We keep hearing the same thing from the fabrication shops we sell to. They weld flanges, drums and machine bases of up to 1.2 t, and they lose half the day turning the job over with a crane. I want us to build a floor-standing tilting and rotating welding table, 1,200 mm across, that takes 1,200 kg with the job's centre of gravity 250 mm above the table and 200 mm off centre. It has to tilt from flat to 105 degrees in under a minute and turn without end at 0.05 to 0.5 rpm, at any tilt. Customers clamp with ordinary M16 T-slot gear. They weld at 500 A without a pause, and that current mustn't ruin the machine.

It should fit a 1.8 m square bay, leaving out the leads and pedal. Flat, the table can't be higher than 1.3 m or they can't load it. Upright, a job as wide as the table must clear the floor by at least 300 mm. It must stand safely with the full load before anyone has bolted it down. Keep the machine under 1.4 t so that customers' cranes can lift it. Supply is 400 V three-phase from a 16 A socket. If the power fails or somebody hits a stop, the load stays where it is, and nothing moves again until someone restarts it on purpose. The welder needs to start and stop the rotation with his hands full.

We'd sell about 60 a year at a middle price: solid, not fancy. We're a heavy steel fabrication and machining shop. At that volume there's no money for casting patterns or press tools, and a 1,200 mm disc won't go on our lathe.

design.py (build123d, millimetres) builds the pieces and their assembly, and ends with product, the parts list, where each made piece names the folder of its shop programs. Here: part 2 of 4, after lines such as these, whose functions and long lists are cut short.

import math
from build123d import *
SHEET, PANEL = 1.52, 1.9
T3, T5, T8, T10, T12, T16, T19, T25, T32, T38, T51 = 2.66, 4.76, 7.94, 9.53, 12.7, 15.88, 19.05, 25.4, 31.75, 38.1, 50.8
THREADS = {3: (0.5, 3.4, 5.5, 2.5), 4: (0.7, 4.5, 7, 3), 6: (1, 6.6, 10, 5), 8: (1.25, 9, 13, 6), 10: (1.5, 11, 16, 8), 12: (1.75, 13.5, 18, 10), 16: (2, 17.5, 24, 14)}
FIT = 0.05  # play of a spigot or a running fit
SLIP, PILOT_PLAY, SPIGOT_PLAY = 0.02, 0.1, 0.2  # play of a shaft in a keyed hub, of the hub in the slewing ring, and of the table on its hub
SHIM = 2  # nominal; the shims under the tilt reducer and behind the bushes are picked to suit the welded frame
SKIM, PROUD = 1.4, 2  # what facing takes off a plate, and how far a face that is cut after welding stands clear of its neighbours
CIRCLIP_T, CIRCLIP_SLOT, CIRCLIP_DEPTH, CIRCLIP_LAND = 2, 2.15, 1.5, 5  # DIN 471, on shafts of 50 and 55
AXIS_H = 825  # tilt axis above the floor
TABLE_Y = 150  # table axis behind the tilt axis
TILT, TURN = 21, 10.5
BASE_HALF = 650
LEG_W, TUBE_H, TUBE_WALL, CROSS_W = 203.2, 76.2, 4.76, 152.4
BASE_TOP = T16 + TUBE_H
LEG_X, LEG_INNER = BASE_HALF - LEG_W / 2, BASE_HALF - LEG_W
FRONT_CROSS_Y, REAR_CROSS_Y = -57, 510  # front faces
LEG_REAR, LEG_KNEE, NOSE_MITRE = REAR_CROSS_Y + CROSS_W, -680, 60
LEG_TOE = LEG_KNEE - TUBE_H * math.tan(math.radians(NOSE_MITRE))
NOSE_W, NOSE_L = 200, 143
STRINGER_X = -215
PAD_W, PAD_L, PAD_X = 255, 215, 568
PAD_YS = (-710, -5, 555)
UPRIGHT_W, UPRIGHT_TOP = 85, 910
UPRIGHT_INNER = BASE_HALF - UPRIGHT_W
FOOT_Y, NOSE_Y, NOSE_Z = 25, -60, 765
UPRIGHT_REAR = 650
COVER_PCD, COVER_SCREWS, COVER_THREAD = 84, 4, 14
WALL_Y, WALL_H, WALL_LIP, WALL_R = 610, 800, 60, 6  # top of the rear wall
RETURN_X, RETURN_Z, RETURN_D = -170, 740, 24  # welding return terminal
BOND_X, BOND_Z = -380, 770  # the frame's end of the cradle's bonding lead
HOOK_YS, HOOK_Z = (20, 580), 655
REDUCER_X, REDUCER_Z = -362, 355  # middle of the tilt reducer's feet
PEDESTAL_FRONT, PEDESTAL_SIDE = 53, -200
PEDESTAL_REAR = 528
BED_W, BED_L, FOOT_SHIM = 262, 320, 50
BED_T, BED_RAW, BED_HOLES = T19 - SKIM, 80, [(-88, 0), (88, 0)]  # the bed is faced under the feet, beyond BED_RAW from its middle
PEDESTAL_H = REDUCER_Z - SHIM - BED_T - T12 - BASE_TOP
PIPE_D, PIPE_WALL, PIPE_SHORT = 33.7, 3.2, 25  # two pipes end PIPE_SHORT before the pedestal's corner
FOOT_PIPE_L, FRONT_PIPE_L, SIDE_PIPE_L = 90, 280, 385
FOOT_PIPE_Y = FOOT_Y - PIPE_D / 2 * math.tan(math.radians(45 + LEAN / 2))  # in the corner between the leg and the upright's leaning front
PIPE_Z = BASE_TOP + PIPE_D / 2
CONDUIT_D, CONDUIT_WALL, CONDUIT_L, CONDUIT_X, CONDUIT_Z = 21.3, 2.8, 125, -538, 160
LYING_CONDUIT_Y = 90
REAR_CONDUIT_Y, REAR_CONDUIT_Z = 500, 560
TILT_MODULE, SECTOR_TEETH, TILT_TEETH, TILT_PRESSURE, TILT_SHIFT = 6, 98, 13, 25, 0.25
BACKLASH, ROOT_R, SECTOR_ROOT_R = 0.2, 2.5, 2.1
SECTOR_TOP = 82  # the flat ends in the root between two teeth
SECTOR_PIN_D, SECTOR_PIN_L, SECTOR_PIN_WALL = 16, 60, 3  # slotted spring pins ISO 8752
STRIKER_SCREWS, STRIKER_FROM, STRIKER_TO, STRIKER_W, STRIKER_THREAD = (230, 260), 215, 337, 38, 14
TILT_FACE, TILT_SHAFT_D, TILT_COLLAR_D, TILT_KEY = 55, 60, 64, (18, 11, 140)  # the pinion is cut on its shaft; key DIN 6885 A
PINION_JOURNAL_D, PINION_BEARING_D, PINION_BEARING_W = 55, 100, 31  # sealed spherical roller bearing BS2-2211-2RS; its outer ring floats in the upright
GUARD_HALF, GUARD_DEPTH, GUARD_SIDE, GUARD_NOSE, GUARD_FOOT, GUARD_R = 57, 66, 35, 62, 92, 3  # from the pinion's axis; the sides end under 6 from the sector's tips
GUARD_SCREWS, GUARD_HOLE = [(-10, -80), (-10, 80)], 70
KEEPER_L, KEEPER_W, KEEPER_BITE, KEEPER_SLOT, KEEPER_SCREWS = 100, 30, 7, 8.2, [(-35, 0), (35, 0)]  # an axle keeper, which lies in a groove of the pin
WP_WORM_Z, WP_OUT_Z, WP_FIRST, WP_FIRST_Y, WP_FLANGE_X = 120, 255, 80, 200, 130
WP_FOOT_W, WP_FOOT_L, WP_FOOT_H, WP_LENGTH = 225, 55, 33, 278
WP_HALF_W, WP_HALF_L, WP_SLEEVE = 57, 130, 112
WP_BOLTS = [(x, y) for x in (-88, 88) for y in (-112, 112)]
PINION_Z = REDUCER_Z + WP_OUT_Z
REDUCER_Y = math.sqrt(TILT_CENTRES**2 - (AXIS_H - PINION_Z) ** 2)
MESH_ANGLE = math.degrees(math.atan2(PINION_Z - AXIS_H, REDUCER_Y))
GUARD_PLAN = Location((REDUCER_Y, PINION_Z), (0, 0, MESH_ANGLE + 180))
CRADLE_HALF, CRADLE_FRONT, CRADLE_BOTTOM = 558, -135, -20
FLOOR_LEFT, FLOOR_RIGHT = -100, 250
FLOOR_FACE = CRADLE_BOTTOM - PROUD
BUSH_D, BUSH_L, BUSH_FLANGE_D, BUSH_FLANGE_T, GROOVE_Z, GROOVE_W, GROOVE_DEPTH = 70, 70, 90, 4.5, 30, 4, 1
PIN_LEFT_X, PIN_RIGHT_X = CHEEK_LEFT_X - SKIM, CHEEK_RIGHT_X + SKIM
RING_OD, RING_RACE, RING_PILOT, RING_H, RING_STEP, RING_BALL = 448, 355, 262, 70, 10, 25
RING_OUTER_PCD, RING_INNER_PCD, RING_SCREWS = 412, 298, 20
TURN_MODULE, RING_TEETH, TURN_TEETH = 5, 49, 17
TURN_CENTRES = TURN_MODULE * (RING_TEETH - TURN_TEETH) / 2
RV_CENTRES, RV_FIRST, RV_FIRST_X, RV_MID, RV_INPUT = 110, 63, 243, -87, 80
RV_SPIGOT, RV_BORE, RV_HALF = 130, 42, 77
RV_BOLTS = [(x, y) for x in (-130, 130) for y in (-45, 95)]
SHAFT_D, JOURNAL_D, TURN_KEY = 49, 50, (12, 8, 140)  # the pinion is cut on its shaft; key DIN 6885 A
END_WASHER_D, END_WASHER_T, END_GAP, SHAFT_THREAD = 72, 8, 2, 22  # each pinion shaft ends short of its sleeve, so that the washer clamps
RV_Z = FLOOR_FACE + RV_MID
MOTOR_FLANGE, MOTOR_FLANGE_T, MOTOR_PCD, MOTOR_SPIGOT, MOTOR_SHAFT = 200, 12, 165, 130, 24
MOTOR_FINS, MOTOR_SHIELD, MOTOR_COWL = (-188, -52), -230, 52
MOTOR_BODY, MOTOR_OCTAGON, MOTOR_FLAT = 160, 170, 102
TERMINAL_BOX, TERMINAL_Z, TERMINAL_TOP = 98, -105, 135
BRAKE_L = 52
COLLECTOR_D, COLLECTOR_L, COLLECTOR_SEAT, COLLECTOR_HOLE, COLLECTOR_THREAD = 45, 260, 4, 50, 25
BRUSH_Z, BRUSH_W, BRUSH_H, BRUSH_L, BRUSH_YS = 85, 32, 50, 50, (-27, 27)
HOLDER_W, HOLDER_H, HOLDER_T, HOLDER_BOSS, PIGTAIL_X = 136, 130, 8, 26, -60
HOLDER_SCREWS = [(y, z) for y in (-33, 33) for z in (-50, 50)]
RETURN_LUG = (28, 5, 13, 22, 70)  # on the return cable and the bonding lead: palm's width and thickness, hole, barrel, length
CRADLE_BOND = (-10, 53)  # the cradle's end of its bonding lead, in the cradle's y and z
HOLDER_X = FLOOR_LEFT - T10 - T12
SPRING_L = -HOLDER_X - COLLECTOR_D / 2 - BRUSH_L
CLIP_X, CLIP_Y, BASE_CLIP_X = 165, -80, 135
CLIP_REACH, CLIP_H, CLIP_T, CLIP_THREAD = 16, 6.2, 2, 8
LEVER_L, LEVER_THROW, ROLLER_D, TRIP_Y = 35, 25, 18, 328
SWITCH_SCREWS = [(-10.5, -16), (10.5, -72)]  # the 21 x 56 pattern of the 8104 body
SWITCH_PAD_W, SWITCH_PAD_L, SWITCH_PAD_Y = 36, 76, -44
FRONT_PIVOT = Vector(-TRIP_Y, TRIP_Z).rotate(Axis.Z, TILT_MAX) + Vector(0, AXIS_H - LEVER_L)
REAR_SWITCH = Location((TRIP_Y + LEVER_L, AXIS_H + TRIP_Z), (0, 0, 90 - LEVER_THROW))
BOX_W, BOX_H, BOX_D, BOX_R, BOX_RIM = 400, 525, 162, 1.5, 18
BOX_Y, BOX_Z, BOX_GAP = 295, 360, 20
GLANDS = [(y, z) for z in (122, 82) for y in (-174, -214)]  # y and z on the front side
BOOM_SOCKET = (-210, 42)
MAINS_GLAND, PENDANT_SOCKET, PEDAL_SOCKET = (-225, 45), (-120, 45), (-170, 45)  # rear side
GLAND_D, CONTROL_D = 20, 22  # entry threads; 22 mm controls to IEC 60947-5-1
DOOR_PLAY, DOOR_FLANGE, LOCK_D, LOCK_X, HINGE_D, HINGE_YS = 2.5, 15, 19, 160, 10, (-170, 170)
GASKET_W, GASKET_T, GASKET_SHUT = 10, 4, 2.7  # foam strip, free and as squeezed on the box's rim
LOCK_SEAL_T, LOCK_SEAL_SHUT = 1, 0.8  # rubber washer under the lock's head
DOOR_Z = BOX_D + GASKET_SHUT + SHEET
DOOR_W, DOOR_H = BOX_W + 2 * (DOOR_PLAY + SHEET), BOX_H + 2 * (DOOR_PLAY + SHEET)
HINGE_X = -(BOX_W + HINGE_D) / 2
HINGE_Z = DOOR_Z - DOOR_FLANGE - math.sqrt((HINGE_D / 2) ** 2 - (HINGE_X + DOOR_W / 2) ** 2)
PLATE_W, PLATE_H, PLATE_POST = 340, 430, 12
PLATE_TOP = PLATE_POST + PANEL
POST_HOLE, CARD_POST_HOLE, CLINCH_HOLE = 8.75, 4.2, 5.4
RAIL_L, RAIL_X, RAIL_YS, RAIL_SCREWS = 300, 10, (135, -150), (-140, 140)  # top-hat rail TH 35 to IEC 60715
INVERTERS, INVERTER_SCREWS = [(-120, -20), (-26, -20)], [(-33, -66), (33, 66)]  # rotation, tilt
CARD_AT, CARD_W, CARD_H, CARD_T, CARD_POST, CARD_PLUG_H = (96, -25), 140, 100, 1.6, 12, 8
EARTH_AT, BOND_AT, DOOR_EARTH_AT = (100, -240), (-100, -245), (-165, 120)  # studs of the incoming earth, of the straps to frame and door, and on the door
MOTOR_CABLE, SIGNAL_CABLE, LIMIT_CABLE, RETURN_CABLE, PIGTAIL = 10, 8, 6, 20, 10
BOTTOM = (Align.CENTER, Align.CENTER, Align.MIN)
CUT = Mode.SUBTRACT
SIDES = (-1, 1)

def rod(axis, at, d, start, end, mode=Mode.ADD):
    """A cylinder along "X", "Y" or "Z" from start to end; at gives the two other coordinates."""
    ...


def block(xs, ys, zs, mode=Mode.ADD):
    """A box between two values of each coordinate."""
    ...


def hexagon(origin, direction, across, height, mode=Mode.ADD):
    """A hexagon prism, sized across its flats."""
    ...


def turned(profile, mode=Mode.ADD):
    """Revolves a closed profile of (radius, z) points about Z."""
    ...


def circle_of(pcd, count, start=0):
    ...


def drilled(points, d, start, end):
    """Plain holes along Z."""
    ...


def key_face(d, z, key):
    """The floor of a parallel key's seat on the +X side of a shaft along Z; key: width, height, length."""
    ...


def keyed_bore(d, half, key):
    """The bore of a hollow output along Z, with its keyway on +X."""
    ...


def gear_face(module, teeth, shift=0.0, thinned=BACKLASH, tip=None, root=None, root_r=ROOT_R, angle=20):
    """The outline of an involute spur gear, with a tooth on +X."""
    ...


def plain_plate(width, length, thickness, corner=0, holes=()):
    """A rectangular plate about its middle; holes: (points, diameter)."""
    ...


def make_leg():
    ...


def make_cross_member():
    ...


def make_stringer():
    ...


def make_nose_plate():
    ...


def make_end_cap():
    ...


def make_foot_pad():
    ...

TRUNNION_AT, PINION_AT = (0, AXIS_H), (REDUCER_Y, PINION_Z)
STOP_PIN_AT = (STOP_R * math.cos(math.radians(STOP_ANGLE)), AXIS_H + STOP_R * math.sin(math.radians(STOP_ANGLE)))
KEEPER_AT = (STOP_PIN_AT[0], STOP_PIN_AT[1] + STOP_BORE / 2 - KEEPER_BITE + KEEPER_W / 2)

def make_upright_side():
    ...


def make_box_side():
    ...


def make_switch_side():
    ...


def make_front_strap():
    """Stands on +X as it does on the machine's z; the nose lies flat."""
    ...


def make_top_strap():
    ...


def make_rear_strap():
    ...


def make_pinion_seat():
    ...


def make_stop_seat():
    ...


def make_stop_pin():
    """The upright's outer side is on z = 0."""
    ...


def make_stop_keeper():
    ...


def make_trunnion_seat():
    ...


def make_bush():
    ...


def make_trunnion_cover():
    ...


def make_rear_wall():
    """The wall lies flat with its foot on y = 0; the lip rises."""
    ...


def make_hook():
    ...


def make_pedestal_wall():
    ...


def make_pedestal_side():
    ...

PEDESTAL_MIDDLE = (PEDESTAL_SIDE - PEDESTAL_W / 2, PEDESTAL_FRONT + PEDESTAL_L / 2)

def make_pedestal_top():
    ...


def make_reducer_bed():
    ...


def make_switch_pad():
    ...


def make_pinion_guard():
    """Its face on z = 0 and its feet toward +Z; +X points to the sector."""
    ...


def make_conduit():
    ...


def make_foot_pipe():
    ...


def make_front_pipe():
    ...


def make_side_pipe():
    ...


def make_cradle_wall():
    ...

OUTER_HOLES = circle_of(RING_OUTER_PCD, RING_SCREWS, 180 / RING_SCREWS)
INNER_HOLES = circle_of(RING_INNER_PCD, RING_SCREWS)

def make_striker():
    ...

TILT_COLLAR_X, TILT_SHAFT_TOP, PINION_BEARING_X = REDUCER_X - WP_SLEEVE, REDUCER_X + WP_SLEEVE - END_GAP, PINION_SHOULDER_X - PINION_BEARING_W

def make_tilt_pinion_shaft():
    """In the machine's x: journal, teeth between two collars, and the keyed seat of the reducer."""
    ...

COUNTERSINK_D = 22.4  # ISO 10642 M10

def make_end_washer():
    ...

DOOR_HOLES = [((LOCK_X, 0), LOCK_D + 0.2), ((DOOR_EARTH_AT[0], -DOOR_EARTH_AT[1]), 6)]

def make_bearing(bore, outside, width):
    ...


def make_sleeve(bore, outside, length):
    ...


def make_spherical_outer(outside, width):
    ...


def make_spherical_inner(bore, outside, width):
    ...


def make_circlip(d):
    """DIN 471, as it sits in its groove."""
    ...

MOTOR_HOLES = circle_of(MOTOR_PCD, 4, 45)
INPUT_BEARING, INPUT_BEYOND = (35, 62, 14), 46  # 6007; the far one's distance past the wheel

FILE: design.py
def motor_seat(plane, reach):
    """A reducer's input: B5 flange, bell, worm tube and their bores, from the flange's face along the plane's z."""
    with Locations(plane):
        Cylinder(MOTOR_FLANGE / 2, MOTOR_FLANGE_T, align=BOTTOM)
        Cylinder(58, 2 * MOTOR_FLANGE_T, align=BOTTOM)
        Cylinder(40, reach + INPUT_BEYOND + 24, align=BOTTOM)
        Cylinder(MOTOR_SPIGOT / 2 + FIT, 4, align=BOTTOM, mode=CUT)
        Cylinder(22, reach + INPUT_BEYOND + 15, align=BOTTOM, mode=CUT)
        with Locations((0, 0, 14), (0, 0, reach + INPUT_BEYOND)):
            Cylinder(INPUT_BEARING[1] / 2, INPUT_BEARING[2], align=BOTTOM, mode=CUT)
        with Locations(*MOTOR_HOLES):
            Cylinder(5, MOTOR_FLANGE_T, align=BOTTOM, mode=CUT)


def make_input_worm(reach):
    """From the motor's flange along +Z, with a hollow end for the motor's shaft."""
    with BuildPart() as worm:
        rod("Z", (0, 0), INPUT_BEARING[0] - FIT, 6, reach + INPUT_BEYOND + INPUT_BEARING[2])
        for z in (28.1, reach + INPUT_BEYOND - 3.1):
            rod("Z", (0, 0), 41, z, z + 3)
        rod("Z", (0, 0), MOTOR_SHAFT, 0, 52, CUT)
        block((0, 15.3), (-4, 4), (0, 52), CUT)
    return worm.part


WP_OUT_BEARING, WP_WORM_BEARING = (80, 125, 22), (40, 80, 18)  # 6016, 30208
WP_OUT_AT, WP_WORM_AT = 55, 100
WP_INPUT = Plane((WP_FLANGE_X, WP_FIRST_Y, WP_WORM_Z + WP_FIRST), x_dir=(0, 0, -1), z_dir=(-1, 0, 0))  # the motor's terminal box faces forward, its gland down


def make_tilt_case():
    worm, out, front = (0, WP_WORM_Z), (0, WP_OUT_Z), -WP_HALF_L - 12
    with BuildPart() as case:
        with BuildSketch(Plane.YZ):  # body
            with Locations((0, 10)):
                Rectangle(2 * WP_HALF_L, WP_OUT_Z - 10, align=(Align.CENTER, Align.MIN))
            with Locations(out):
                Circle(WP_HALF_L)
        extrude(amount=WP_HALF_W, both=True)
        with BuildSketch():  # foot bars
            with GridLocations(0, WP_LENGTH - WP_FOOT_L, 1, 2):
                RectangleRounded(WP_FOOT_W, WP_FOOT_L, 6)
        extrude(amount=WP_FOOT_H)
        with BuildSketch(Plane.XZ.offset(84), Plane.XZ.offset(-94)):  # swept ribs from the feet
            with BuildLine():
                foot, shoulder = (WP_FOOT_W / 2 - 3, WP_FOOT_H), (WP_HALF_W, 135)
                RadiusArc(foot, shoulder, 130)
                RadiusArc((-shoulder[0], shoulder[1]), (-foot[0], foot[1]), 130)
                Line(shoulder, (-shoulder[0], shoulder[1]))
                Line(foot, (-foot[0], foot[1]))
            make_face()
        extrude(amount=10)
        for z in (60, 195, 235):  # cooling ribs
            block((-WP_HALF_W - 3, WP_HALF_W + 3), (-WP_HALF_L - 5, WP_HALF_L + 5), (z - 3, z + 3))
        block((-3, 3), (-WP_HALF_L - 5, -WP_HALF_L + 1), (235, 262))
        with BuildSketch(Plane.XZ.offset(WP_HALF_L)):  # worm cover, with its cross ribs, boss and screws
            with Locations(worm):
                RectangleRounded(98, 98, 12)
        extrude(amount=12)
        with BuildSketch(Plane.XZ.offset(-front)):
            with Locations(worm):
                for angle in (45, -45):
                    Rectangle(80, 7, rotation=angle)
                RectangleRounded(50, 50, 6)
        extrude(amount=4)
        rod("Y", worm, 26, front - 9, front)
        rod("Y", worm, 12, front - 9, front - 5, CUT)
        for x, z in circle_of(94, 4, 45):
            hexagon((x, front, WP_WORM_Z + z), (0, -1, 0), 17, 7)
        rod("X", out, 150, -85, 85)  # output bearing hubs and covers
        for side in (-1, 1):
            rod("X", out, 176, side * 85, side * 97)
            rod("X", out, 104, side * 97, side * 108)
            for y, z in circle_of(146, 6):
                hexagon((side * 97, y, WP_OUT_Z + z), (side, 0, 0), 17, 7)
        hexagon((0, 0, WP_OUT_Z + WP_HALF_L - 2), (0, 0, 1), 22, 16)  # breather
        hexagon((WP_HALF_W, 0, 35), (1, 0, 0), 17, 8)  # drain plug
        hexagon((WP_HALF_W, 0, WP_WORM_Z), (1, 0, 0), 30, 8)  # oil glass
        rod("Y", worm, 100, WP_HALF_L, WP_FIRST_Y)  # first stage
        rod("Y", worm, 164, WP_FIRST_Y - 40, WP_FIRST_Y + 40)
        motor_seat(WP_INPUT, WP_FLANGE_X)
        rod("X", out, 240, -45, 45, CUT)  # oil rooms, bearing seats and seal bores
        rod("X", out, 112, -WP_OUT_AT, WP_OUT_AT, CUT)
        rod("X", out, WP_OUT_BEARING[0] + 0.2, -WP_SLEEVE, WP_SLEEVE, CUT)
        rod("Y", worm, 66, -WP_WORM_AT - 20, WP_FIRST_Y, CUT)
        rod("Y", worm, 140, WP_FIRST_Y - 28, WP_FIRST_Y + 28, CUT)
        for side in (-1, 1):
            rod("X", out, WP_OUT_BEARING[1], side * WP_OUT_AT, side * (WP_OUT_AT + WP_OUT_BEARING[2]), CUT)
            rod("Y", worm, WP_WORM_BEARING[1], side * WP_WORM_AT, side * (WP_WORM_AT + WP_WORM_BEARING[2]), CUT)
        drilled(WP_BOLTS, 18, 0, WP_FOOT_H)
    return case.part


def make_tilt_worm():
    """The second worm with the first stage's wheel, along Z."""
    with BuildPart() as worm:
        rod("Z", (0, 0), WP_WORM_BEARING[0] - FIT, -WP_WORM_AT - WP_WORM_BEARING[2], WP_FIRST_Y + 20)
        rod("Z", (0, 0), 48, 0.1 - WP_WORM_AT, WP_WORM_AT - 0.1)
        rod("Z", (0, 0), 53, -55, 55)
        rod("Z", (0, 0), 2 * WP_FIRST - INPUT_BEARING[0] - 1, WP_FIRST_Y - 15, WP_FIRST_Y + 15)
    return worm.part


def make_tilt_output():
    """The output wheel on its hollow sleeve, along Z."""
    with BuildPart() as wheel:
        rod("Z", (0, 0), 2 * (WP_OUT_Z - WP_WORM_Z) - 54, -22, 22)
        rod("Z", (0, 0), 92, 0.1 - WP_OUT_AT, WP_OUT_AT - 0.1)
        rod("Z", (0, 0), WP_OUT_BEARING[0] - FIT, -WP_SLEEVE, WP_SLEEVE)
        keyed_bore(TILT_SHAFT_D, WP_SLEEVE, TILT_KEY)
    return wheel.part


RV_OUT_BEARING, RV_WORM_BEARING = (65, 100, 18), (35, 72, 17)  # 6013, 30207
RV_OUT_AT, RV_WORM_AT = 36, 95
RV_INPUT_FACE = Plane((RV_FIRST_X, -RV_CENTRES - RV_INPUT, RV_MID - RV_FIRST), x_dir=(0, 0, -1), z_dir=(0, 1, 0))


def make_turn_case():
    worm = (-RV_CENTRES, RV_MID)
    with BuildPart() as case:
        with BuildSketch():  # output flange
            with Locations((0, 25)):
                RectangleRounded(300, 180, 15)
        extrude(amount=-15)
        rod("Z", (0, 0), RV_SPIGOT - FIT, 0, 5)
        rod("Z", (0, 0), 150, RV_MID - 72, -15)
        rod("Z", (0, 0), 216, RV_MID - 60, RV_MID + 60)
        for z in range(-54, 55, 18):  # cooling ribs
            rod("Z", (0, 0), 236, RV_MID + z - 2, RV_MID + z + 2)
        rod("X", worm, 102, -126, RV_FIRST_X)
        rod("X", worm, 124, RV_FIRST_X - 45, RV_FIRST_X + 45)
        rod("X", worm, 90, RV_FIRST_X, RV_FIRST_X + 53)
        motor_seat(RV_INPUT_FACE, RV_INPUT)
        rod("Z", (0, 0), 190, RV_MID - 32, RV_MID + 32, CUT)  # oil rooms, bearing seats and seal bores
        rod("Z", (0, 0), 84, RV_MID - RV_OUT_AT, RV_MID + RV_OUT_AT, CUT)
        rod("Z", (0, 0), RV_OUT_BEARING[0] + 0.2, RV_MID - RV_HALF, 5, CUT)
        rod("X", worm, 60, -RV_WORM_AT - 19, RV_FIRST_X, CUT)
        rod("X", worm, 104, RV_FIRST_X - 28, RV_FIRST_X + 28, CUT)
        for side in (-1, 1):
            rod("Z", (0, 0), RV_OUT_BEARING[1], RV_MID + side * RV_OUT_AT, RV_MID + side * (RV_OUT_AT + RV_OUT_BEARING[2]), CUT)
            rod("X", worm, RV_WORM_BEARING[1], side * RV_WORM_AT, side * (RV_WORM_AT + RV_WORM_BEARING[2]), CUT)
        drilled(RV_BOLTS, THREADS[12][1], -15, 0)
    return case.part


def make_turn_worm():
    with BuildPart() as worm:
        rod("Z", (0, 0), RV_WORM_BEARING[0] - FIT, -RV_WORM_AT - RV_WORM_BEARING[2], RV_FIRST_X + 20)
        rod("Z", (0, 0), 42, 0.1 - RV_WORM_AT, RV_WORM_AT - 0.1)
        rod("Z", (0, 0), 47, -50, 50)
        rod("Z", (0, 0), 2 * RV_FIRST - INPUT_BEARING[0] - 1, RV_FIRST_X - 15, RV_FIRST_X + 15)
    return worm.part


def make_turn_output():
    with BuildPart() as wheel:
        rod("Z", (0, 0), 2 * RV_CENTRES - 48, -20, 20)
        rod("Z", (0, 0), 76, 0.1 - RV_OUT_AT, RV_OUT_AT - 0.1)
        rod("Z", (0, 0), RV_OUT_BEARING[0] - FIT, -RV_HALF, RV_HALF)
        keyed_bore(RV_BORE, RV_HALF, TURN_KEY)
    return wheel.part


def octagon(across, flat):
    a, b = across / 2, flat / 2
    Polygon((a, -b), (a, b), (b, a), (-b, a), (-a, b), (-a, -b), (-b, -a), (b, -a), align=None)


MOTOR_BEARING, MOTOR_BEARING_ZS, STATOR_ZS = (25, 52, 15), (-35, -220), (-165, -75)  # 6205
MOTOR_GLAND, MOTOR_BOARD = (TERMINAL_BOX / 2 + 20, 108, TERMINAL_Z), (20, 108, TERMINAL_Z)
MOTOR_TIES, WINDING_LEAD, BRAKE_LEAD = circle_of(176, 4, 45), (0, -68), (8, 72)


def make_motor_frame():
    """The flange's face on z = 0, the shaft toward +Z, the terminal box toward +Y."""
    half = TERMINAL_BOX / 2
    with BuildPart() as frame:
        with BuildSketch(Plane.XY.offset(MOTOR_FINS[0])):  # finned square frame
            octagon(MOTOR_BODY, MOTOR_FLAT)
            with GridLocations(16, 0, 6, 1):
                Rectangle(12.5, MOTOR_BODY, mode=CUT)
            with GridLocations(0, 16, 1, 6):
                Rectangle(MOTOR_BODY, 12.5, mode=CUT)
            Circle(68)
        extrude(amount=MOTOR_FINS[1] - MOTOR_FINS[0])
        with BuildSketch(Plane.XY.offset(MOTOR_FINS[0])):  # end shield
            octagon(MOTOR_BODY + 2, MOTOR_FLAT)
        with BuildSketch(Plane.XY.offset(MOTOR_SHIELD)):
            octagon(MOTOR_OCTAGON, MOTOR_FLAT)
        loft()
        for at in MOTOR_TIES:  # tie screws
            rod("Z", at, 11, MOTOR_SHIELD - 5, MOTOR_SHIELD)
        turned([(0, 3.5), (MOTOR_SPIGOT / 2, 3.5), (MOTOR_SPIGOT / 2, 0), (MOTOR_FLANGE / 2, 0), (MOTOR_FLANGE / 2, -MOTOR_FLANGE_T), (58, -MOTOR_FLANGE_T), (58, -42), (67, MOTOR_FINS[1]), (0, MOTOR_FINS[1])])
        drilled(MOTOR_HOLES, 11, -MOTOR_FLANGE_T, 0)
        with BuildSketch(Plane.XZ.offset(-50)):  # terminal box
            with Locations((0, TERMINAL_Z)):
                RectangleRounded(TERMINAL_BOX, TERMINAL_BOX, 6)
        extrude(amount=50 - TERMINAL_TOP + 22)
        with BuildSketch(Plane.XZ.offset(22 - TERMINAL_TOP)):  # its lid
            with Locations((0, TERMINAL_Z)):
                RectangleRounded(TERMINAL_BOX + 4, TERMINAL_BOX + 4, 8)
        extrude(amount=-22, taper=12)
        for at in [(x * (half - 4), TERMINAL_Z + z * (half - 4)) for x in SIDES for z in SIDES]:  # corner bosses, and the lid's screws in their pockets
            rod("Y", at, 14, 72, TERMINAL_TOP - 16)
            rod("Y", at, 14, TERMINAL_TOP - 16, TERMINAL_TOP, CUT)
            rod("Y", at, 8, TERMINAL_TOP - 16, TERMINAL_TOP - 13)
        for z in (-20, 20):  # blanked entries
            rod("X", (94, TERMINAL_Z + z), 26, -half - 5, -half)
            rod("X", (94, TERMINAL_Z + z), 18, -half - 5, -half - 2, CUT)
        hexagon((half, *MOTOR_GLAND[1:]), (1, 0, 0), 22, 20)
        for wide, long in ((half - 4, half - 13), (half - 13, half - 4)):
            block((-wide, wide), (69, TERMINAL_TOP - 4), (TERMINAL_Z - long, TERMINAL_Z + long), CUT)
        block((-MOTOR_BOARD[0], MOTOR_BOARD[0]), (69, 114), (TERMINAL_Z - 16, TERMINAL_Z + 16))  # terminal board
        rod("X", MOTOR_GLAND[1:], MOTOR_CABLE + 0.2, half - 4, MOTOR_GLAND[0], CUT)
        rod("Y", WINDING_LEAD, 10, 55, 70, CUT)
        rod("Z", BRAKE_LEAD, 5, MOTOR_SHIELD, TERMINAL_Z + 4 - half, CUT)
        rod("Z", (0, 0), 125, STATOR_ZS[0] - 24, STATOR_ZS[1] + 22, CUT)
        rod("Z", (0, 0), 36, MOTOR_BEARING_ZS[1], MOTOR_BEARING_ZS[0], CUT)
        rod("Z", (0, 0), MOTOR_BEARING[0] + 0.2, MOTOR_SHIELD, 4, CUT)
        for z in MOTOR_BEARING_ZS:
            rod("Z", (0, 0), MOTOR_BEARING[1], z, z + MOTOR_BEARING[2], CUT)
    return frame.part


def make_stator():
    low, high = STATOR_ZS
    with BuildPart() as stator:
        turned([(40, low), (44, low), (44, low - 20), (58, low - 20), (58, low), (62.5, low), (62.5, high), (58, high), (58, high + 20), (44, high + 20), (44, high), (40, high)])
    return stator.part


def make_rotor(longer=0):
    with BuildPart() as rotor:
        rod("Z", (0, 0), MOTOR_SHAFT - SLIP, 0, 50)
        block((0, 15), (-4, 4), (8, 46))  # key
        rod("Z", (0, 0), MOTOR_BEARING[0] - FIT, MOTOR_SHIELD - 34 - longer, 0)
        rod("Z", (0, 0), 31, MOTOR_BEARING_ZS[1] + MOTOR_BEARING[2] + 0.1, MOTOR_BEARING_ZS[0] - 0.1)
        rod("Z", (0, 0), 79.4, *STATOR_ZS)
    return rotor.part


def make_fan():
    with BuildPart() as fan:
        Cylinder(19, 26, align=BOTTOM)
        Cylinder(62, 3, align=BOTTOM)
        with PolarLocations(38, 9):
            Box(46, 2.5, 22, align=BOTTOM)
        drilled([(0, 0)], MOTOR_BEARING[0] - FIT, 0, 26)
    return fan.part


def make_cowl(longer=0):
    """Its mouth on z = 0, the grille toward -Z."""
    end = -MOTOR_COWL - longer
    with BuildPart() as cowl:
        turned([(79, 0), (79, end + 18), (76, end + 8), (68, end), (0, end), (0, end + 1.5), (67.4, end + 1.5), (74.7, end + 8.8), (77.5, end + 18), (77.5, 0)])
        with BuildSketch():  # flange under the tie screws
            octagon(MOTOR_OCTAGON - 4, MOTOR_FLAT - 2)
            Circle(78, mode=CUT)
            with Locations(*MOTOR_TIES):
                Circle(5.5, mode=CUT)
        extrude(amount=-1.5)
        openings = [p for p in GridLocations(13, 13, 10, 10).local_locations if 20 < p.position.length < 61]
        with BuildSketch(Plane.XY.offset(end)):
            with Locations(*openings):
                Rectangle(10, 10)
        extrude(amount=1.5, mode=CUT)
    return cowl.part


def make_brake():
    """Coil body and armature on three sleeves, toward -Z."""
    with BuildPart() as brake:
        rod("Z", (0, 0), 128, -48, -9.2)
        for at in circle_of(112, 3):
            rod("Z", at, 10, -10, 0)
        rod("Z", (0, 0), 40, -48, 0, CUT)
    return brake.part


def make_brake_disc():
    with BuildPart() as disc:
        rod("Z", (0, 0), 96, -9.1, -0.1)
        rod("Z", (0, 0), 36, -20, -0.1)
        rod("Z", (0, 0), MOTOR_BEARING[0] - FIT, -20, 0, CUT)
    return disc.part


def make_outer_ring():
    with BuildPart() as ring:
        r, top = RING_OD / 2, RING_H - RING_STEP
        turned([(RING_RACE / 2 + 1, 0), (r - 1, 0), (r, 1), (r, top), (RING_RACE / 2 + 1, top)])
        with Locations((0, 0, RING_H / 2)):
            Torus(RING_RACE / 2, RING_BALL / 2 + FIT, mode=CUT)
        drilled(OUTER_HOLES, 18, 0, top)
        for side in SIDES:  # grease nipples
            hexagon((0, side * (r - 1), RING_H / 2), (0, side, 0), 11, 6)
            rod("Y", (0, RING_H / 2), 6.5, side * r, side * (r + 13))
    return ring.part


def make_inner_ring():
    pitch = TURN_MODULE * RING_TEETH / 2
    with BuildPart() as ring:  # the balls, which roll between the rings, are drawn as one with it
        rod("Z", (0, 0), RING_RACE - 2, RING_STEP, RING_H)
        rod("Z", (0, 0), RING_PILOT, RING_H - RING_STEP, RING_H, CUT)
        extrude(gear_face(TURN_MODULE, RING_TEETH, 0, -BACKLASH, pitch + 1.25 * TURN_MODULE, pitch - 0.75 * TURN_MODULE, 0.3), amount=RING_H, dir=(0, 0, 1), mode=CUT)
        with Locations((0, 0, RING_H / 2)), PolarLocations(RING_RACE / 2, 30):
            Sphere(RING_BALL / 2, rotation=(0, 0, 180))
        drilled(INNER_HOLES, 16, RING_STEP, RING_H)
    return ring.part


# ---------------------------------------------------------------- bought: electrical parts and fittings
def make_brush_holder():
    """The flange bears on z = 0; the brushes point to -Z."""
    wide, high = BRUSH_W / 2, BRUSH_H / 2
    with BuildPart() as holder:
        add(plain_plate(HOLDER_W, HOLDER_H, HOLDER_T, 6, [(HOLDER_SCREWS, THREADS[6][1])]))
        block((-wide - 3.5, wide + 3.5), (BRUSH_YS[0] - high - 3.5, BRUSH_YS[1] + high + 3.5), (HOLDER_X + 30, 0))
        for y in BRUSH_YS:  # a pocket, the pigtail's way out, and the socket that it is soldered into
            block((-wide - 0.1, wide + 0.1), (y - high - 0.1, y + high + 0.1), (HOLDER_X, 0), CUT)
            drilled([(0, y)], PIGTAIL + 4, 0, HOLDER_T)
            rod("Z", (PIGTAIL_X, y), PIGTAIL + 4, HOLDER_T, 2 * HOLDER_T)
        rod("Z", (0, 0), 30, HOLDER_T, HOLDER_BOSS)
        rod("Z", (0, 0), 12, 5, HOLDER_BOSS, CUT)
    return holder.part


def make_brush():
    with BuildPart() as brush:
        block((-BRUSH_W / 2, BRUSH_W / 2), (-BRUSH_H / 2, BRUSH_H / 2), (-BRUSH_L - 10, 0))
        rod("Y", (0, -BRUSH_L - COLLECTOR_D / 2), COLLECTOR_D, -BRUSH_H, BRUSH_H, CUT)
    return brush.part


def make_lug(width, thickness, hole, barrel, length):
    """The palm lies on z = 0; the cable leaves toward -Y."""
    with BuildPart() as lug:
        with BuildSketch():
            with Locations((0, -width / 2)):
                SlotCenterToCenter(width, width, rotation=90)
        extrude(amount=thickness)
        rod("Y", (0, barrel / 2 + 0.5), barrel, -length, -width)
        drilled([(0, 0)], hole, 0, thickness)
    return lug.part


def lug_end(size):
    *_, barrel, length = size
    return (0, -length, barrel / 2 + 0.5)


def make_return_bushing():
    with BuildPart() as bushing:
        rod("Z", (0, 0), 46, 0, 16)
        rod("Z", (0, 0), RETURN_D, -20, 0)
        rod("Z", (0, 0), 12, -20, 16, CUT)
    return bushing.part


def make_return_stud():
    with BuildPart() as stud:
        rod("Z", (0, 0), 12, -48, 48)
        hexagon((0, 0, 16), (0, 0, 1), 19, 8)
        hexagon((0, 0, -20), (0, 0, -1), 19, 8)
    return stud.part


SWITCH_GLAND = (0, -100, 12.5)


def make_limit_switch():
    """The back on z = 0, the lever's pivot on the origin."""
    with BuildPart() as switch:
        block((-14, 14), (-77, -10), (0, 25))
        fillet(switch.edges().filter_by(Axis.Z), 3)
        block((-12, 12), (-10, 12), (1, 25))
        hexagon((0, -77, SWITCH_GLAND[2]), (0, -1, 0), 19, 10)
        rod("Y", SWITCH_GLAND[::2], 17, SWITCH_GLAND[1], -77)
        rod("Z", (0, 0), 8 + FIT, 12, 25, CUT)
        drilled(SWITCH_SCREWS, THREADS[4][1], 0, 25)
    return switch.part


def make_limit_lever():
    with BuildPart() as lever:
        with BuildSketch(Plane.XY.offset(25.1)):
            with Locations((0, LEVER_L / 2)):
                SlotCenterToCenter(LEVER_L, 10, rotation=90)
        extrude(amount=4)
        rod("Z", (0, 0), 8, 12.1, 26)
        rod("Z", (0, LEVER_L), ROLLER_D, 16, 25.1)
    return lever.part


def make_cable_clip():
    with BuildPart() as clip:
        rod("Y", (0, CLIP_H), MOTOR_CABLE + 2.2, -6, 6)
        block((0, CLIP_REACH + 6), (-6, 6), (0, CLIP_T))
        rod("Y", (0, CLIP_H), MOTOR_CABLE + 0.2, -6, 6, CUT)
        drilled([(CLIP_REACH, 0)], THREADS[4][1], 0, CLIP_T)
    return clip.part


def make_foot_shim():
    """Its slot opens toward +Y."""
    with BuildPart() as shim:
        add(plain_plate(FOOT_SHIM, FOOT_SHIM, SHIM, 4, [([(0, 0)], 17)]))
        block((-8.5, 8.5), (0, FOOT_SHIM), (0, SHIM), CUT)
    return shim.part


def make_gasket():
    width, height = (size - 2 * (SHEET + BOX_R) for size in (DOOR_W, DOOR_H))
    with BuildPart() as gasket:
        with BuildSketch():
            Rectangle(width, height)
            Rectangle(width - 2 * GASKET_W, height - 2 * GASKET_W, mode=CUT)
        extrude(amount=GASKET_T)
    return gasket.part


def make_clinch_nut():
    with BuildPart() as nut:
        turned([(2, -0.9), (CLINCH_HOLE / 2, -0.9), (CLINCH_HOLE / 2, 0), (3.95, 0), (3.95, 2), (2, 2)])
    return nut.part


def make_gland():
    with BuildPart() as gland:
        hexagon((0, 0, 0), (0, 0, 1), 24, 6)
        turned([(0, -9), (GLAND_D / 2, -9), (GLAND_D / 2, 7), (11.5, 7), (11.5, 19), (10, 23), (7, 25), (0, 25)])
        rod("Z", (0, 0), MOTOR_CABLE + 0.2, -9, 25, CUT)
    return gland.part


def make_nut(size, across, height):
    with BuildPart() as nut:
        hexagon((0, 0, 0), (0, 0, 1), across, height)
        drilled([(0, 0)], size, 0, height)
    return nut.part


def make_socket():
    with BuildPart() as socket:
        turned([(0, -16), (GLAND_D / 2, -16), (GLAND_D / 2, 0), (15, 0), (15, 3), (13, 3), (13, 14), (10, 14), (10, 4), (0, 4)])
        block((-1.5, 1.5), (8, 11), (4, 14))  # key
    return socket.part


def make_plug():
    with BuildPart() as plug:
        turned([(0, 4), (9.95, 4), (9.95, 14), (13, 14), (13, 6), (15, 6), (15, 22), (10, 28), (8, 55), (0, 55)])
        block((-1.6, 1.6), (7.9, 11), (4, 14), CUT)
    return plug.part


def panel_control(profile, body=None):
    """A 22 mm control: its head's profile above the panel, and its contact block's size behind the nut."""
    with BuildPart() as control:
        turned([(0, -14), (CONTROL_D / 2, -14), (CONTROL_D / 2, 0), *profile])
        if body:
            block((-body[0] / 2, body[0] / 2), (-body[1] / 2, body[1] / 2), (-14 - body[2], -14))
    return control.part


def make_stop_button():
    return panel_control([(15, 0), (15, 11), (10, 11), (10, 22), (20, 24), (20, 32), (15, 38), (0, 39)], (15, 15, 33))


def make_start_button():
    return panel_control([(15, 0), (15, 12), (12, 12), (12, 10), (0, 10)], (15, 15, 33))


def make_lamp():
    return panel_control([(14, 0), (14, 8), (10, 12), (0, 13)], (15, 15, 20))


def make_isolator_handle():
    with BuildPart() as handle:
        add(panel_control([(24, 0), (24, 18), (0, 18)]))
        block((-32, 32), (-32, 32), (0, 6))
        block((-5, 5), (-27, 27), (18, 34))
    return handle.part


def make_isolator():
    with BuildPart() as body:
        block((-26, 26), (-28, 28), (-54, 0))
        rod("Z", (0, 0), CONTROL_D, -14, 0, CUT)
    return body.part


RAIL_H = 7.5


def make_rail():
    with BuildPart() as rail:
        with BuildSketch(Plane.YZ):
            half = [(13.5, 0), (13.5, RAIL_H - 1), (17.5, RAIL_H - 1), (17.5, RAIL_H), (12.5, RAIL_H), (12.5, 1)]
            Polygon(*half, *[(-y, z) for y, z in half[::-1]], align=None)
        extrude(amount=RAIL_L / 2, both=True)
        drilled([(x, 0) for x in RAIL_SCREWS], THREADS[4][1], 0, 1)
    return rail.part


def make_module(width, low, high, depth, poles):
    """Switchgear on a top-hat rail, which lies on z = 0: housing, raised front, clip and two rows of terminal screws."""
    with BuildPart() as module:
        block((-width / 2, width / 2), (low, high), (3, 0.8 * depth))
        block((-width / 2, width / 2), (low + 16, high - 16), (3, depth))
        block((-width, width), (-17.55, 17.55), (RAIL_H - 1.05, RAIL_H), CUT)
        block((-width, width), (-17, 17), (0, RAIL_H), CUT)
        drilled([((k + 0.5 - poles / 2) * width / poles, y) for k in range(poles) for y in (low + 8, high - 8)], 4.5, 0.8 * depth - 6, depth)
    return module.part


def make_inverter():
    with BuildPart() as inverter:
        block((-42, 42), (-72, 72), (0, 4))
        block((-42, 42), (-58, 58), (4, 125))
        for x in range(-32, 33, 8):  # heat sink
            block((x - 2.5, x + 2.5), (-58, 58), (8, 38), CUT)
        block((-24, 24), (0, 45), (125, 130))  # keypad
        drilled(INVERTER_SCREWS, THREADS[4][1], 0, 4)
    return inverter.part


def make_pendant():
    with BuildPart() as pendant:  # its buttons and knobs, like the other controls and the pedal, are drawn as one with their housing
        with BuildSketch():
            RectangleRounded(68, 230, 12)
        extrude(amount=55)
        block((-24, 24), (75, 100), (53, 55), CUT)  # speed display
        for x in (-16, 16):
            rod("Z", (x, 48), 24, 55, 72)  # speed knob and direction selector
            rod("Z", (x, 10), 22, 55, 63)  # run and halt
            rod("Z", (x, -25), 22, 55, 63)  # tilt up and down
        rod("Z", (0, -75), 22, 55, 72)  # emergency stop
        rod("Z", (0, -75), 40, 72, 85)
        rod("Y", (0, 28), 18, -140, -115)
    return pendant.part


def make_pedal():
    with BuildPart() as pedal:
        with BuildSketch(Plane.XZ):  # base and guard
            with Locations((0, 62.5)):
                RectangleRounded(132, 125, 12)
                RectangleRounded(126, 117, 9, mode=CUT)
        extrude(amount=85, both=True)
        with BuildSketch(Plane.YZ):  # treadle
            Polygon((-85, 4), (50, 4), (50, 20), (-85, 36), align=None)
        extrude(amount=45, both=True)
    return pedal.part


def make_mains_plug():
    with BuildPart() as plug:
        turned([(0, 0), (12, 0), (17, 25), (30, 45), (30, 100), (28, 100), (28, 137), (25, 137), (25, 101), (0, 101)])
        for at in circle_of(26.5, 5):
            rod("Z", at, 5, 101, 135)
    return plug.part


def make_hinge_pin():
    with BuildPart() as half:
        turned([(0, -25), (3, -24), (HINGE_D / 2, -20), (HINGE_D / 2, 0), (3, 0), (3, 14), (2.5, 15), (0, 15)])
        block((0, HINGE_D / 2), (-2.5, 2.5), (-20, 0))  # welding flank
    return half.part


def make_hinge_cap():
    with BuildPart() as half:
        turned([(0, 25), (3, 24), (HINGE_D / 2, 20), (HINGE_D / 2, 0), (3.05, 0), (3.05, 16), (0, 16)])
        block((-1, -HINGE_X - DOOR_W / 2), (-10, -3.5), (0, 20))  # welding flank
    return half.part


def make_lock_barrel():
    with BuildPart() as barrel:
        turned([(6, -16), (LOCK_D / 2, -16), (LOCK_D / 2, 0), (13, 0), (12, 4), (6, 4)])
    return barrel.part


TONGUE_Z, TONGUE_T, TONGUE_RAMP, LOCK_SQUARE = -18.1, 2, 2, 8


def make_lock_insert():
    with BuildPart() as insert:
        rod("Z", (0, 0), 12 - FIT, TONGUE_Z + TONGUE_T, 4)
        with Locations((0, 0, TONGUE_Z + 0.1)):
            Box(LOCK_SQUARE, LOCK_SQUARE, TONGUE_T, align=BOTTOM)
        block((-1, 1), (-5, 5), (1, 4), CUT)  # key slot
        rod("Z", (0, 0), 6, TONGUE_Z, -6, CUT)
    return insert.part


def make_lock_tongue():
    low, high = TONGUE_Z, BOX_D - SHEET - DOOR_Z - LOCK_SEAL_SHUT - FIT
    with BuildPart() as tongue:
        with BuildSketch(Plane.XZ):
            Polygon((-8, low), (18, low), (23, high - TONGUE_T), (33, high - TONGUE_T), (33, high), (21.6, high), (16.6, low + TONGUE_T), (-8, low + TONGUE_T), align=None)
        extrude(amount=8, both=True)
        with BuildSketch(Plane.YZ.offset(23)):  # wings, whose ramps draw the door on to its gasket
            top = [(-16, high - TONGUE_RAMP), (-8, high), (8, high), (16, high - TONGUE_RAMP)]
            Polygon(*[(y, z - TONGUE_T) for y, z in top], *top[::-1], align=None)
        extrude(amount=10)
        Box(LOCK_SQUARE, LOCK_SQUARE, -2 * low, mode=CUT)
    return tongue.part


def make_grease_nipple():
    with BuildPart() as nipple:
        hexagon((0, 0, 0), (0, 0, 1), 7, 3)
        turned([(0.8, -4.5), (3, -4.5), (3, 3), (2.2, 5), (3.25, 7.5), (2, 10), (0.8, 10)])
    return nipple.part


def make_angled_nipple():
    """DIN 71412 C; the head points to +X."""
    with BuildPart() as nipple:
        hexagon((0, 0, 0), (0, 0, 1), 9, 12.5)
        rod("Z", (0, 0), 6, -5.5, 0)
        rod("X", (0, 8), 5, 0, 12)
        rod("X", (0, 8), 6.5, 8, 10)
        rod("Z", (0, 0), 2.5, -5.5, 8, CUT)
    return nipple.part


def make_key(d, size):
    """As it lies in its shaft."""
    with BuildPart() as key:
        extrude(key_face(d, 0, size), amount=size[1])
    return key.part


def make_screw(size, length):
    """ISO 4762."""
    _, _, head, key = THREADS[size]
    with BuildPart() as screw:
        turned([(0, -length), (size / 2 - 0.3, -length), (size / 2, 0.3 - length), (size / 2, 0), (head / 2, 0), (head / 2, 0.9 * size), (head / 2 - 0.09 * size, size), (0, size)])
        hexagon((0, 0, size), (0, 0, -1), key, 0.55 * size, CUT)
    return screw.part

def make_bolt(size, length, across, head):
    """ISO 4017."""
    with BuildPart() as bolt:
        hexagon((0, 0, 0), (0, 0, 1), across, head)
        rod("Z", (0, 0), size, -length, 0)
    return bolt.part


def make_countersunk_screw(length):
    """ISO 10642 M10."""
    with BuildPart() as screw:
        turned([(0, -length), (5, -length), (5, 5 - COUNTERSINK_D / 2), (COUNTERSINK_D / 2, 0), (0, 0)])
        hexagon((0, 0, 0), (0, 0, -1), 6, 4, CUT)
    return screw.part


def make_spring_pin():
    """ISO 8752 as driven in; the slot lies in the line of the load."""
    r = SECTOR_PIN_D / 2
    with BuildPart() as pin:
        turned([(r - SECTOR_PIN_WALL, 0), (r - 1.5, 0), (r, 2.2), (r, SECTOR_PIN_L - 2.2), (r - 1.5, SECTOR_PIN_L), (r - SECTOR_PIN_WALL, SECTOR_PIN_L)])
        block((-1, 1), (0, r), (0, SECTOR_PIN_L), CUT)
    return pin.part


def make_earth_stud():
    with BuildPart() as stud:
        turned([(0, 0), (3, 0), (3, 19.4), (2.4, 20), (0, 20)])
    return stud.part


# ---------------------------------------------------------------- places
def facing(origin, z_dir, x_dir=None):
    return Plane(origin, x_dir=x_dir, z_dir=z_dir).location


def side_on(x, y=0, z=0):
    """A plate drawn in y and z, its thickness toward +x."""
    return facing((x, y, z), (1, 0, 0), (0, 1, 0))


def front_on(x, y, z):
    """A plate drawn in x and z, its thickness toward -y."""
    return facing((x, y, z), (0, -1, 0), (1, 0, 0))


def outward(side, x, y=0, z=0):
    """On the left (-1) or the right (1), with z pointing away from the middle."""
    return facing((side * x, y, z), (side, 0, 0), (0, side, 0))


def box_side(side, at):
    return BOX * facing((side * BOX_W / 2, *at), (side, 0, 0), (0, 0, -side))


def box_top(at):
    return BOX * facing((at[0], BOX_H / 2, at[1]), (0, 1, 0), (1, 0, 0))


def pattern(place, points, z=0):
    return [place * Pos(x, y, z) for x, y in points]


OVER = Rot(180, 0, 0)
CRADLE = Pos(0, 0, AXIS_H) * Rot(TILT, 0, 0)
CENTRE = CRADLE * Pos(0, TABLE_Y, 0)
TABLE = CENTRE * Rot(0, 0, TURN)
RING_ANGLE = TURN - 180 / RING_SCREWS
RING = CENTRE * Rot(0, 0, RING_ANGLE)
SHAFT = CENTRE * Pos(TURN_CENTRES, 0, 0) * Rot(0, 0, RING_ANGLE * RING_TEETH / TURN_TEETH)
PINION_ANGLE = MESH_ANGLE + 180 - (180 - (MESH_ANGLE - TILT) * SECTOR_TEETH) / TILT_TEETH
PINION = side_on(0, REDUCER_Y, PINION_Z) * Rot(0, 0, PINION_ANGLE % (360 / TILT_TEETH) + 3 * 360 / TILT_TEETH)
GUARD = side_on(GUARD_DEPTH - UPRIGHT_INNER) * GUARD_PLAN * OVER
KEEPER = outward(-1, BASE_HALF, *KEEPER_AT)
PIPES = [side_on(-BASE_HALF, FOOT_PIPE_Y, PIPE_Z), side_on(PEDESTAL_SIDE - PIPE_SHORT - FRONT_PIPE_L, PEDESTAL_FRONT - PIPE_D / 2, PIPE_Z),
         facing((PEDESTAL_SIDE + PIPE_D / 2, PEDESTAL_FRONT + PIPE_SHORT, PIPE_Z), (0, 1, 0), (-1, 0, 0))]
CONDUITS = [Pos(CONDUIT_X, PEDESTAL_FRONT - CONDUIT_D / 2, CONDUIT_Z), facing((CONDUIT_D / 2 - UPRIGHT_INNER, LYING_CONDUIT_Y, BASE_TOP + PEDESTAL_H + T12 + CONDUIT_D / 2), (0, 1, 0), (-1, 0, 0)),
            Pos(CONDUIT_D / 2 - UPRIGHT_INNER, REAR_CONDUIT_Y, REAR_CONDUIT_Z)]
SHAFT_ENDS = [PINION * Pos(0, 0, REDUCER_X + WP_SLEEVE), SHAFT * Pos(0, 0, RV_Z - RV_HALF) * OVER]
WP = Pos(REDUCER_X, REDUCER_Y, REDUCER_Z)
WP_WORM = WP * facing((0, 0, WP_WORM_Z), (0, 1, 0))
RV = CENTRE * Pos(TURN_CENTRES, 0, FLOOR_FACE)
RV_WORM = RV * side_on(0, -RV_CENTRES, RV_MID)
TILT_MOTOR, TURN_MOTOR = WP * WP_INPUT.location, RV * RV_INPUT_FACE.location
HOLDER = CENTRE * outward(-1, -HOLDER_X, 0, BRUSH_Z)
RETURN = facing((RETURN_X, WALL_Y + T5, RETURN_Z), (0, 1, 0), (-1, 0, 0))
LUGS = [HOLDER * Pos(0, 0, HOLDER_BOSS) * Rot(0, 0, 60), RETURN * Pos(0, 0, -28) * Rot(0, 180, 0) * Rot(0, 0, 90)]
BONDS = [CRADLE * outward(-1, T10 - FLOOR_LEFT, *CRADLE_BOND), front_on(BOND_X, WALL_Y, BOND_Z) * Rot(0, 0, 90)]
SWITCHES = [side_on(T16 - UPRIGHT_INNER) * Pos(FRONT_PIVOT), side_on(-UPRIGHT_INNER) * REAR_SWITCH]
LEVERS = [SWITCHES[0] * Rot(0, 0, LEVER_THROW), SWITCHES[1]]
STRIKERS = [CRADLE * Pos(STRIKER_W / 2 - CRADLE_HALF, 0, SECTOR_TOP) * Rot(0, 0, angle) for angle in (180, 0)]
TRUNNIONS = [CRADLE * outward(-1, -PIN_LEFT_X), CRADLE * outward(1, PIN_RIGHT_X)]
COVERS = [outward(side, BASE_HALF, 0, AXIS_H) for side in SIDES]
CLIPS = [CRADLE * Pos(CLIP_X, CLIP_Y, FLOOR_FACE - SKIM) * OVER, facing((BASE_CLIP_X, FRONT_CROSS_Y + CROSS_W, BASE_TOP - TUBE_H / 2), (0, 1, 0), (-1, 0, 0))]
BOX = facing((-BASE_HALF - BOX_GAP, BOX_Y, BOX_Z), (-1, 0, 0), (0, -1, 0))
PLATE = BOX * Pos(0, 0, PLATE_TOP)
CARD = BOX * Pos(*CARD_AT, PLATE_POST + CARD_POST)
DOOR = BOX * Pos(0, 0, DOOR_Z) * OVER
LOCK = BOX * Pos(LOCK_X, 0, DOOR_Z + LOCK_SEAL_SHUT)
EARTHS = [*pattern(BOX, [EARTH_AT, BOND_AT]), DOOR * Pos(DOOR_HOLES[1][0])]
HINGES = [BOX * facing((HINGE_X, y, HINGE_Z), (0, 1, 0), (1, 0, 0)) for y in HINGE_YS]
GLAND_PLACES = [*(box_side(1, at) for at in GLANDS), box_side(-1, MAINS_GLAND)]
SOCKET_PLACES = [box_side(-1, PENDANT_SOCKET), box_side(-1, PEDAL_SOCKET), box_side(1, BOOM_SOCKET)]
BEHIND = Pos(0, 0, -SHEET) * OVER
PENDANT = outward(-1, BASE_HALF, 205, 815) * Rot(0, 0, -90)
PEDAL = Pos(130, 920, 0)
MAINS_PLUG = facing((-735, 780, 30), (0, 1, 0))
MODULE_X = {"breaker": -100, "main": -40, "supply": 120, "terminals": 20}

if __name__ == "__main__":
    foot_pad, leg, cross_member, hook, upright_plate = make_foot_pad(), make_leg(), make_cross_member(), make_hook(), make_upright_side()
    nose_plate, end_cap, front_strap, top_strap, rear_strap = make_nose_plate(), make_end_cap(), make_front_strap(), make_top_strap(), make_rear_strap()
    trunnion_seat, bush, trunnion_cover, pedestal_wall, cradle_wall = make_trunnion_seat(), make_bush(), make_trunnion_cover(), make_pedestal_wall(), make_cradle_wall()
    striker, end_washer, motor_frame, stator, fan = make_striker(), make_end_washer(), make_motor_frame(), make_stator(), make_fan()
    m3x6, m4x6, m4x8, m4x30, m6x10, m6x16, m6x30 = (make_screw(*size) for size in ((3, 6), (4, 6), (4, 8), (4, 30), (6, 10), (6, 16), (6, 30)))
    m8x16, m8x20, m8x25, m8x35, m10x35, m12x25, m12x30, m16x60, m16x80 = (make_screw(*size) for size in ((8, 16), (8, 20), (8, 25), (8, 35), (10, 35), (12, 25), (12, 30), (16, 60), (16, 80)))
    motor_bolt, foot_bolt, foot_washer, end_screw = make_bolt(10, 25, 16, 6.4), make_bolt(16, 55, 24, 10), make_sleeve(17, 30, 3), make_countersunk_screw(25)
    motor_bearing, input_bearing = make_bearing(*MOTOR_BEARING), make_bearing(*INPUT_BEARING)
    wp_out_bearing, wp_worm_bearing, rv_out_bearing, rv_worm_bearing = (make_bearing(*size) for size in (WP_OUT_BEARING, WP_WORM_BEARING, RV_OUT_BEARING, RV_WORM_BEARING))
    gland, gland_nut, control_nut, socket, plug, inverter = make_gland(), make_nut(GLAND_D, 26, 5), make_nut(CONTROL_D, 28, 6), make_socket(), make_plug(), make_inverter()
    limit_switch, limit_lever, lug, rail, nipple, spring_pin = make_limit_switch(), make_limit_lever(), make_lug(*RETURN_LUG), make_rail(), make_grease_nipple(), make_spring_pin()
    hinge_pin, hinge_cap, box_spacer, plate_post, card_post = make_hinge_pin(), make_hinge_cap(), make_sleeve(8.4, 20, BOX_GAP), make_sleeve(6, POST_HOLE, PLATE_POST), make_sleeve(3, CARD_POST_HOLE, CARD_POST)
    brush, brush_spring, conduit = make_brush(), make_sleeve(22, 26, SPRING_L), make_conduit()
    m12_nut, m8_washer, m6_washer = make_nut(12, 18, 10.8), make_sleeve(8.4, 16, 1.6), make_sleeve(6.4, 12, 1.6)
    foot_shim, bush_shim, cable_clip, clinch_nut = make_foot_shim(), make_sleeve(BUSH_D + 0.2, BUSH_FLANGE_D, SHIM), make_cable_clip(), make_clinch_nut()
    earth_stud, earth_washer, m6_nut, m8_lock_washer, m12_lock_washer = make_earth_stud(), make_sleeve(6.4, 11, 0.7), make_nut(6, 10, 5.2), make_sleeve(8.4, 15, 0.8), make_sleeve(13, 20.5, 1)
    tube_z, upright_x = T16 + TUBE_H / 2, BASE_HALF - UPRIGHT_W / 2

    assembly = Compound(children=[
        *[Pos(side * PAD_X, y, 0) * Rot(0, 0, 90 - 90 * side) * foot_pad for side in SIDES for y in PAD_YS],  # Foot pad
        *[Pos(side * LEG_X, 0, tube_z) * leg for side in SIDES],  # Leg
        *[Pos(side * LEG_X, LEG_TOE, T16) * Rot(90 - NOSE_MITRE, 0, 0) * Pos(0, NOSE_L / 2 + 1, 0) * nose_plate for side in SIDES],  # Nose plate
        *[front_on(side * LEG_X, LEG_REAR + T5, tube_z) * end_cap for side in SIDES],  # End cap
        *[Pos(0, y + CROSS_W / 2, tube_z) * Rot(0, 0, 90) * cross_member for y in (FRONT_CROSS_Y, REAR_CROSS_Y)],  # Cross member
        Pos(STRINGER_X, FRONT_CROSS_Y + CROSS_W, tube_z) * make_stringer(),  # Stringer-1
        side_on(-BASE_HALF) * make_box_side(),  # Box side-1
        side_on(-UPRIGHT_INNER - T8) * make_switch_side(),  # Switch side-1
        *[side_on(x) * upright_plate for x in (UPRIGHT_INNER, BASE_HALF - T8)],  # Upright side
        *[facing((side * upright_x, NOSE_Y, NOSE_Z), (0, 1, 0), (0, 0, 1)) * front_strap for side in SIDES],  # Front strap
        *[Pos(side * upright_x, (NOSE_Y + UPRIGHT_REAR) / 2, UPRIGHT_TOP - T8) * top_strap for side in SIDES],  # Top strap
        *[front_on(side * upright_x, UPRIGHT_REAR, (BASE_TOP + UPRIGHT_TOP) / 2) * rear_strap for side in SIDES],  # Rear strap
        *[outward(side, UPRIGHT_INNER, 0, AXIS_H) * trunnion_seat for side in SIDES],  # Trunnion seat
        outward(-1, UPRIGHT_INNER, *PINION_AT) * make_pinion_seat(),  # Pinion seat-1
        outward(-1, UPRIGHT_INNER, *STOP_PIN_AT) * make_stop_seat(),  # Stop seat-1
        *[Pos(side * BASE_HALF, y + T16 / 2, HOOK_Z) * Rot(0, 0, 90 - 90 * side) * front_on(0, T16 / 2, 0) * hook for side in SIDES for y in HOOK_YS],  # Hook
        front_on(0, WALL_Y + T5, BASE_TOP) * make_rear_wall(),  # Rear wall-1
        *[front_on(PEDESTAL_MIDDLE[0], y, BASE_TOP + PEDESTAL_H / 2) * pedestal_wall for y in (PEDESTAL_FRONT + T8, PEDESTAL_REAR)],  # Pedestal wall
        side_on(PEDESTAL_SIDE - T8, PEDESTAL_MIDDLE[1], BASE_TOP + PEDESTAL_H / 2) * make_pedestal_side(),  # Pedestal side-1
        Pos(*PEDESTAL_MIDDLE, BASE_TOP + PEDESTAL_H) * make_pedestal_top(),  # Pedestal top-1
        WP * Pos(0, 0, -SHIM - BED_T) * make_reducer_bed(),  # Reducer bed-1
        SWITCHES[0] * Pos(0, SWITCH_PAD_Y, -T16) * make_switch_pad(),  # Switch pad-1
        *[place * conduit for place in CONDUITS],  # Conduit
        PIPES[0] * make_foot_pipe(),  # Foot pipe-1
        PIPES[1] * make_front_pipe(),  # Front pipe-1
        PIPES[2] * make_side_pipe(),  # Side pipe-1
        *[outward(side, UPRIGHT_INNER - SHIM, 0, AXIS_H) * bush_shim for side in SIDES],  # Bush shim
        *[outward(side, UPRIGHT_INNER - SHIM, 0, AXIS_H) * Rot(0, 0, 90) * bush for side in SIDES],  # Bush
        *[place * trunnion_cover for place in COVERS],  # Trunnion cover
        *[at * m6x16 for place in COVERS for at in pattern(place, circle_of(COVER_PCD, COVER_SCREWS, 45), T5)],  # Cover screw
        *[place * Pos(0, 0, T5) * nipple for place in COVERS],  # Grease nipple
        outward(-1, BASE_HALF, *STOP_PIN_AT) * make_stop_pin(),  # Stop pin-1
        KEEPER * make_stop_keeper(),  # Stop keeper-1
        *[at * m8x16 for at in pattern(KEEPER, KEEPER_SCREWS, T8)],  # Keeper screw

        WP * make_tilt_case(),  # Tilt reducer case-1
        TILT_MOTOR * make_input_worm(WP_FLANGE_X),  # Tilt input worm-1
        WP_WORM * make_tilt_worm(),  # Tilt second worm-1
        PINION * Pos(0, 0, REDUCER_X) * make_tilt_output(),  # Tilt output wheel-1
        *[TILT_MOTOR * Pos(0, 0, z) * input_bearing for z in (14, WP_FLANGE_X + INPUT_BEYOND)],  # Tilt input bearing
        *[WP_WORM * Pos(0, 0, z) * wp_worm_bearing for z in (WP_WORM_AT, -WP_WORM_AT - WP_WORM_BEARING[2])],  # Tilt worm bearing
        *[PINION * Pos(0, 0, REDUCER_X + z) * wp_out_bearing for z in (WP_OUT_AT, -WP_OUT_AT - WP_OUT_BEARING[2])],  # Tilt output bearing
        *[WP * Pos(x, y, -SHIM) * Rot(0, 0, 180 * (y > 0)) * foot_shim for x, y in WP_BOLTS],  # Foot shim
        *[at * foot_washer for at in pattern(WP, WP_BOLTS, WP_FOOT_H)],  # Foot washer
        *[at * foot_bolt for at in pattern(WP, WP_BOLTS, WP_FOOT_H + 3)],  # Foot bolt
        PINION * make_tilt_pinion_shaft(),  # Tilt pinion shaft-1
        PINION * Pos(0, 0, PINION_BEARING_X) * make_spherical_outer(PINION_BEARING_D, PINION_BEARING_W),  # Pinion bearing outer-1
        PINION * Pos(0, 0, PINION_BEARING_X) * make_spherical_inner(PINION_JOURNAL_D, PINION_BEARING_D, PINION_BEARING_W),  # Pinion bearing inner-1
        PINION * Pos(0, 0, PINION_BEARING_X - CIRCLIP_T) * make_circlip(PINION_JOURNAL_D),  # Pinion circlip-1
        PINION * Pos(0, 0, REDUCER_X) * make_key(TILT_SHAFT_D, TILT_KEY),  # Tilt key-1
        *[place * end_washer for place in SHAFT_ENDS],  # End washer
        *[place * Pos(0, 0, END_WASHER_T) * end_screw for place in SHAFT_ENDS],  # End screw
        GUARD * make_pinion_guard(),  # Pinion guard-1
        *[at * OVER * m6x10 for at in pattern(GUARD, GUARD_SCREWS, GUARD_DEPTH - T3)],  # Guard screw
        TILT_MOTOR * motor_frame,  # Tilt motor frame-1
        TILT_MOTOR * stator,  # Tilt stator-1
        TILT_MOTOR * make_rotor(BRAKE_L),  # Tilt rotor-1
        *[TILT_MOTOR * Pos(0, 0, z) * motor_bearing for z in MOTOR_BEARING_ZS],  # Tilt motor bearing
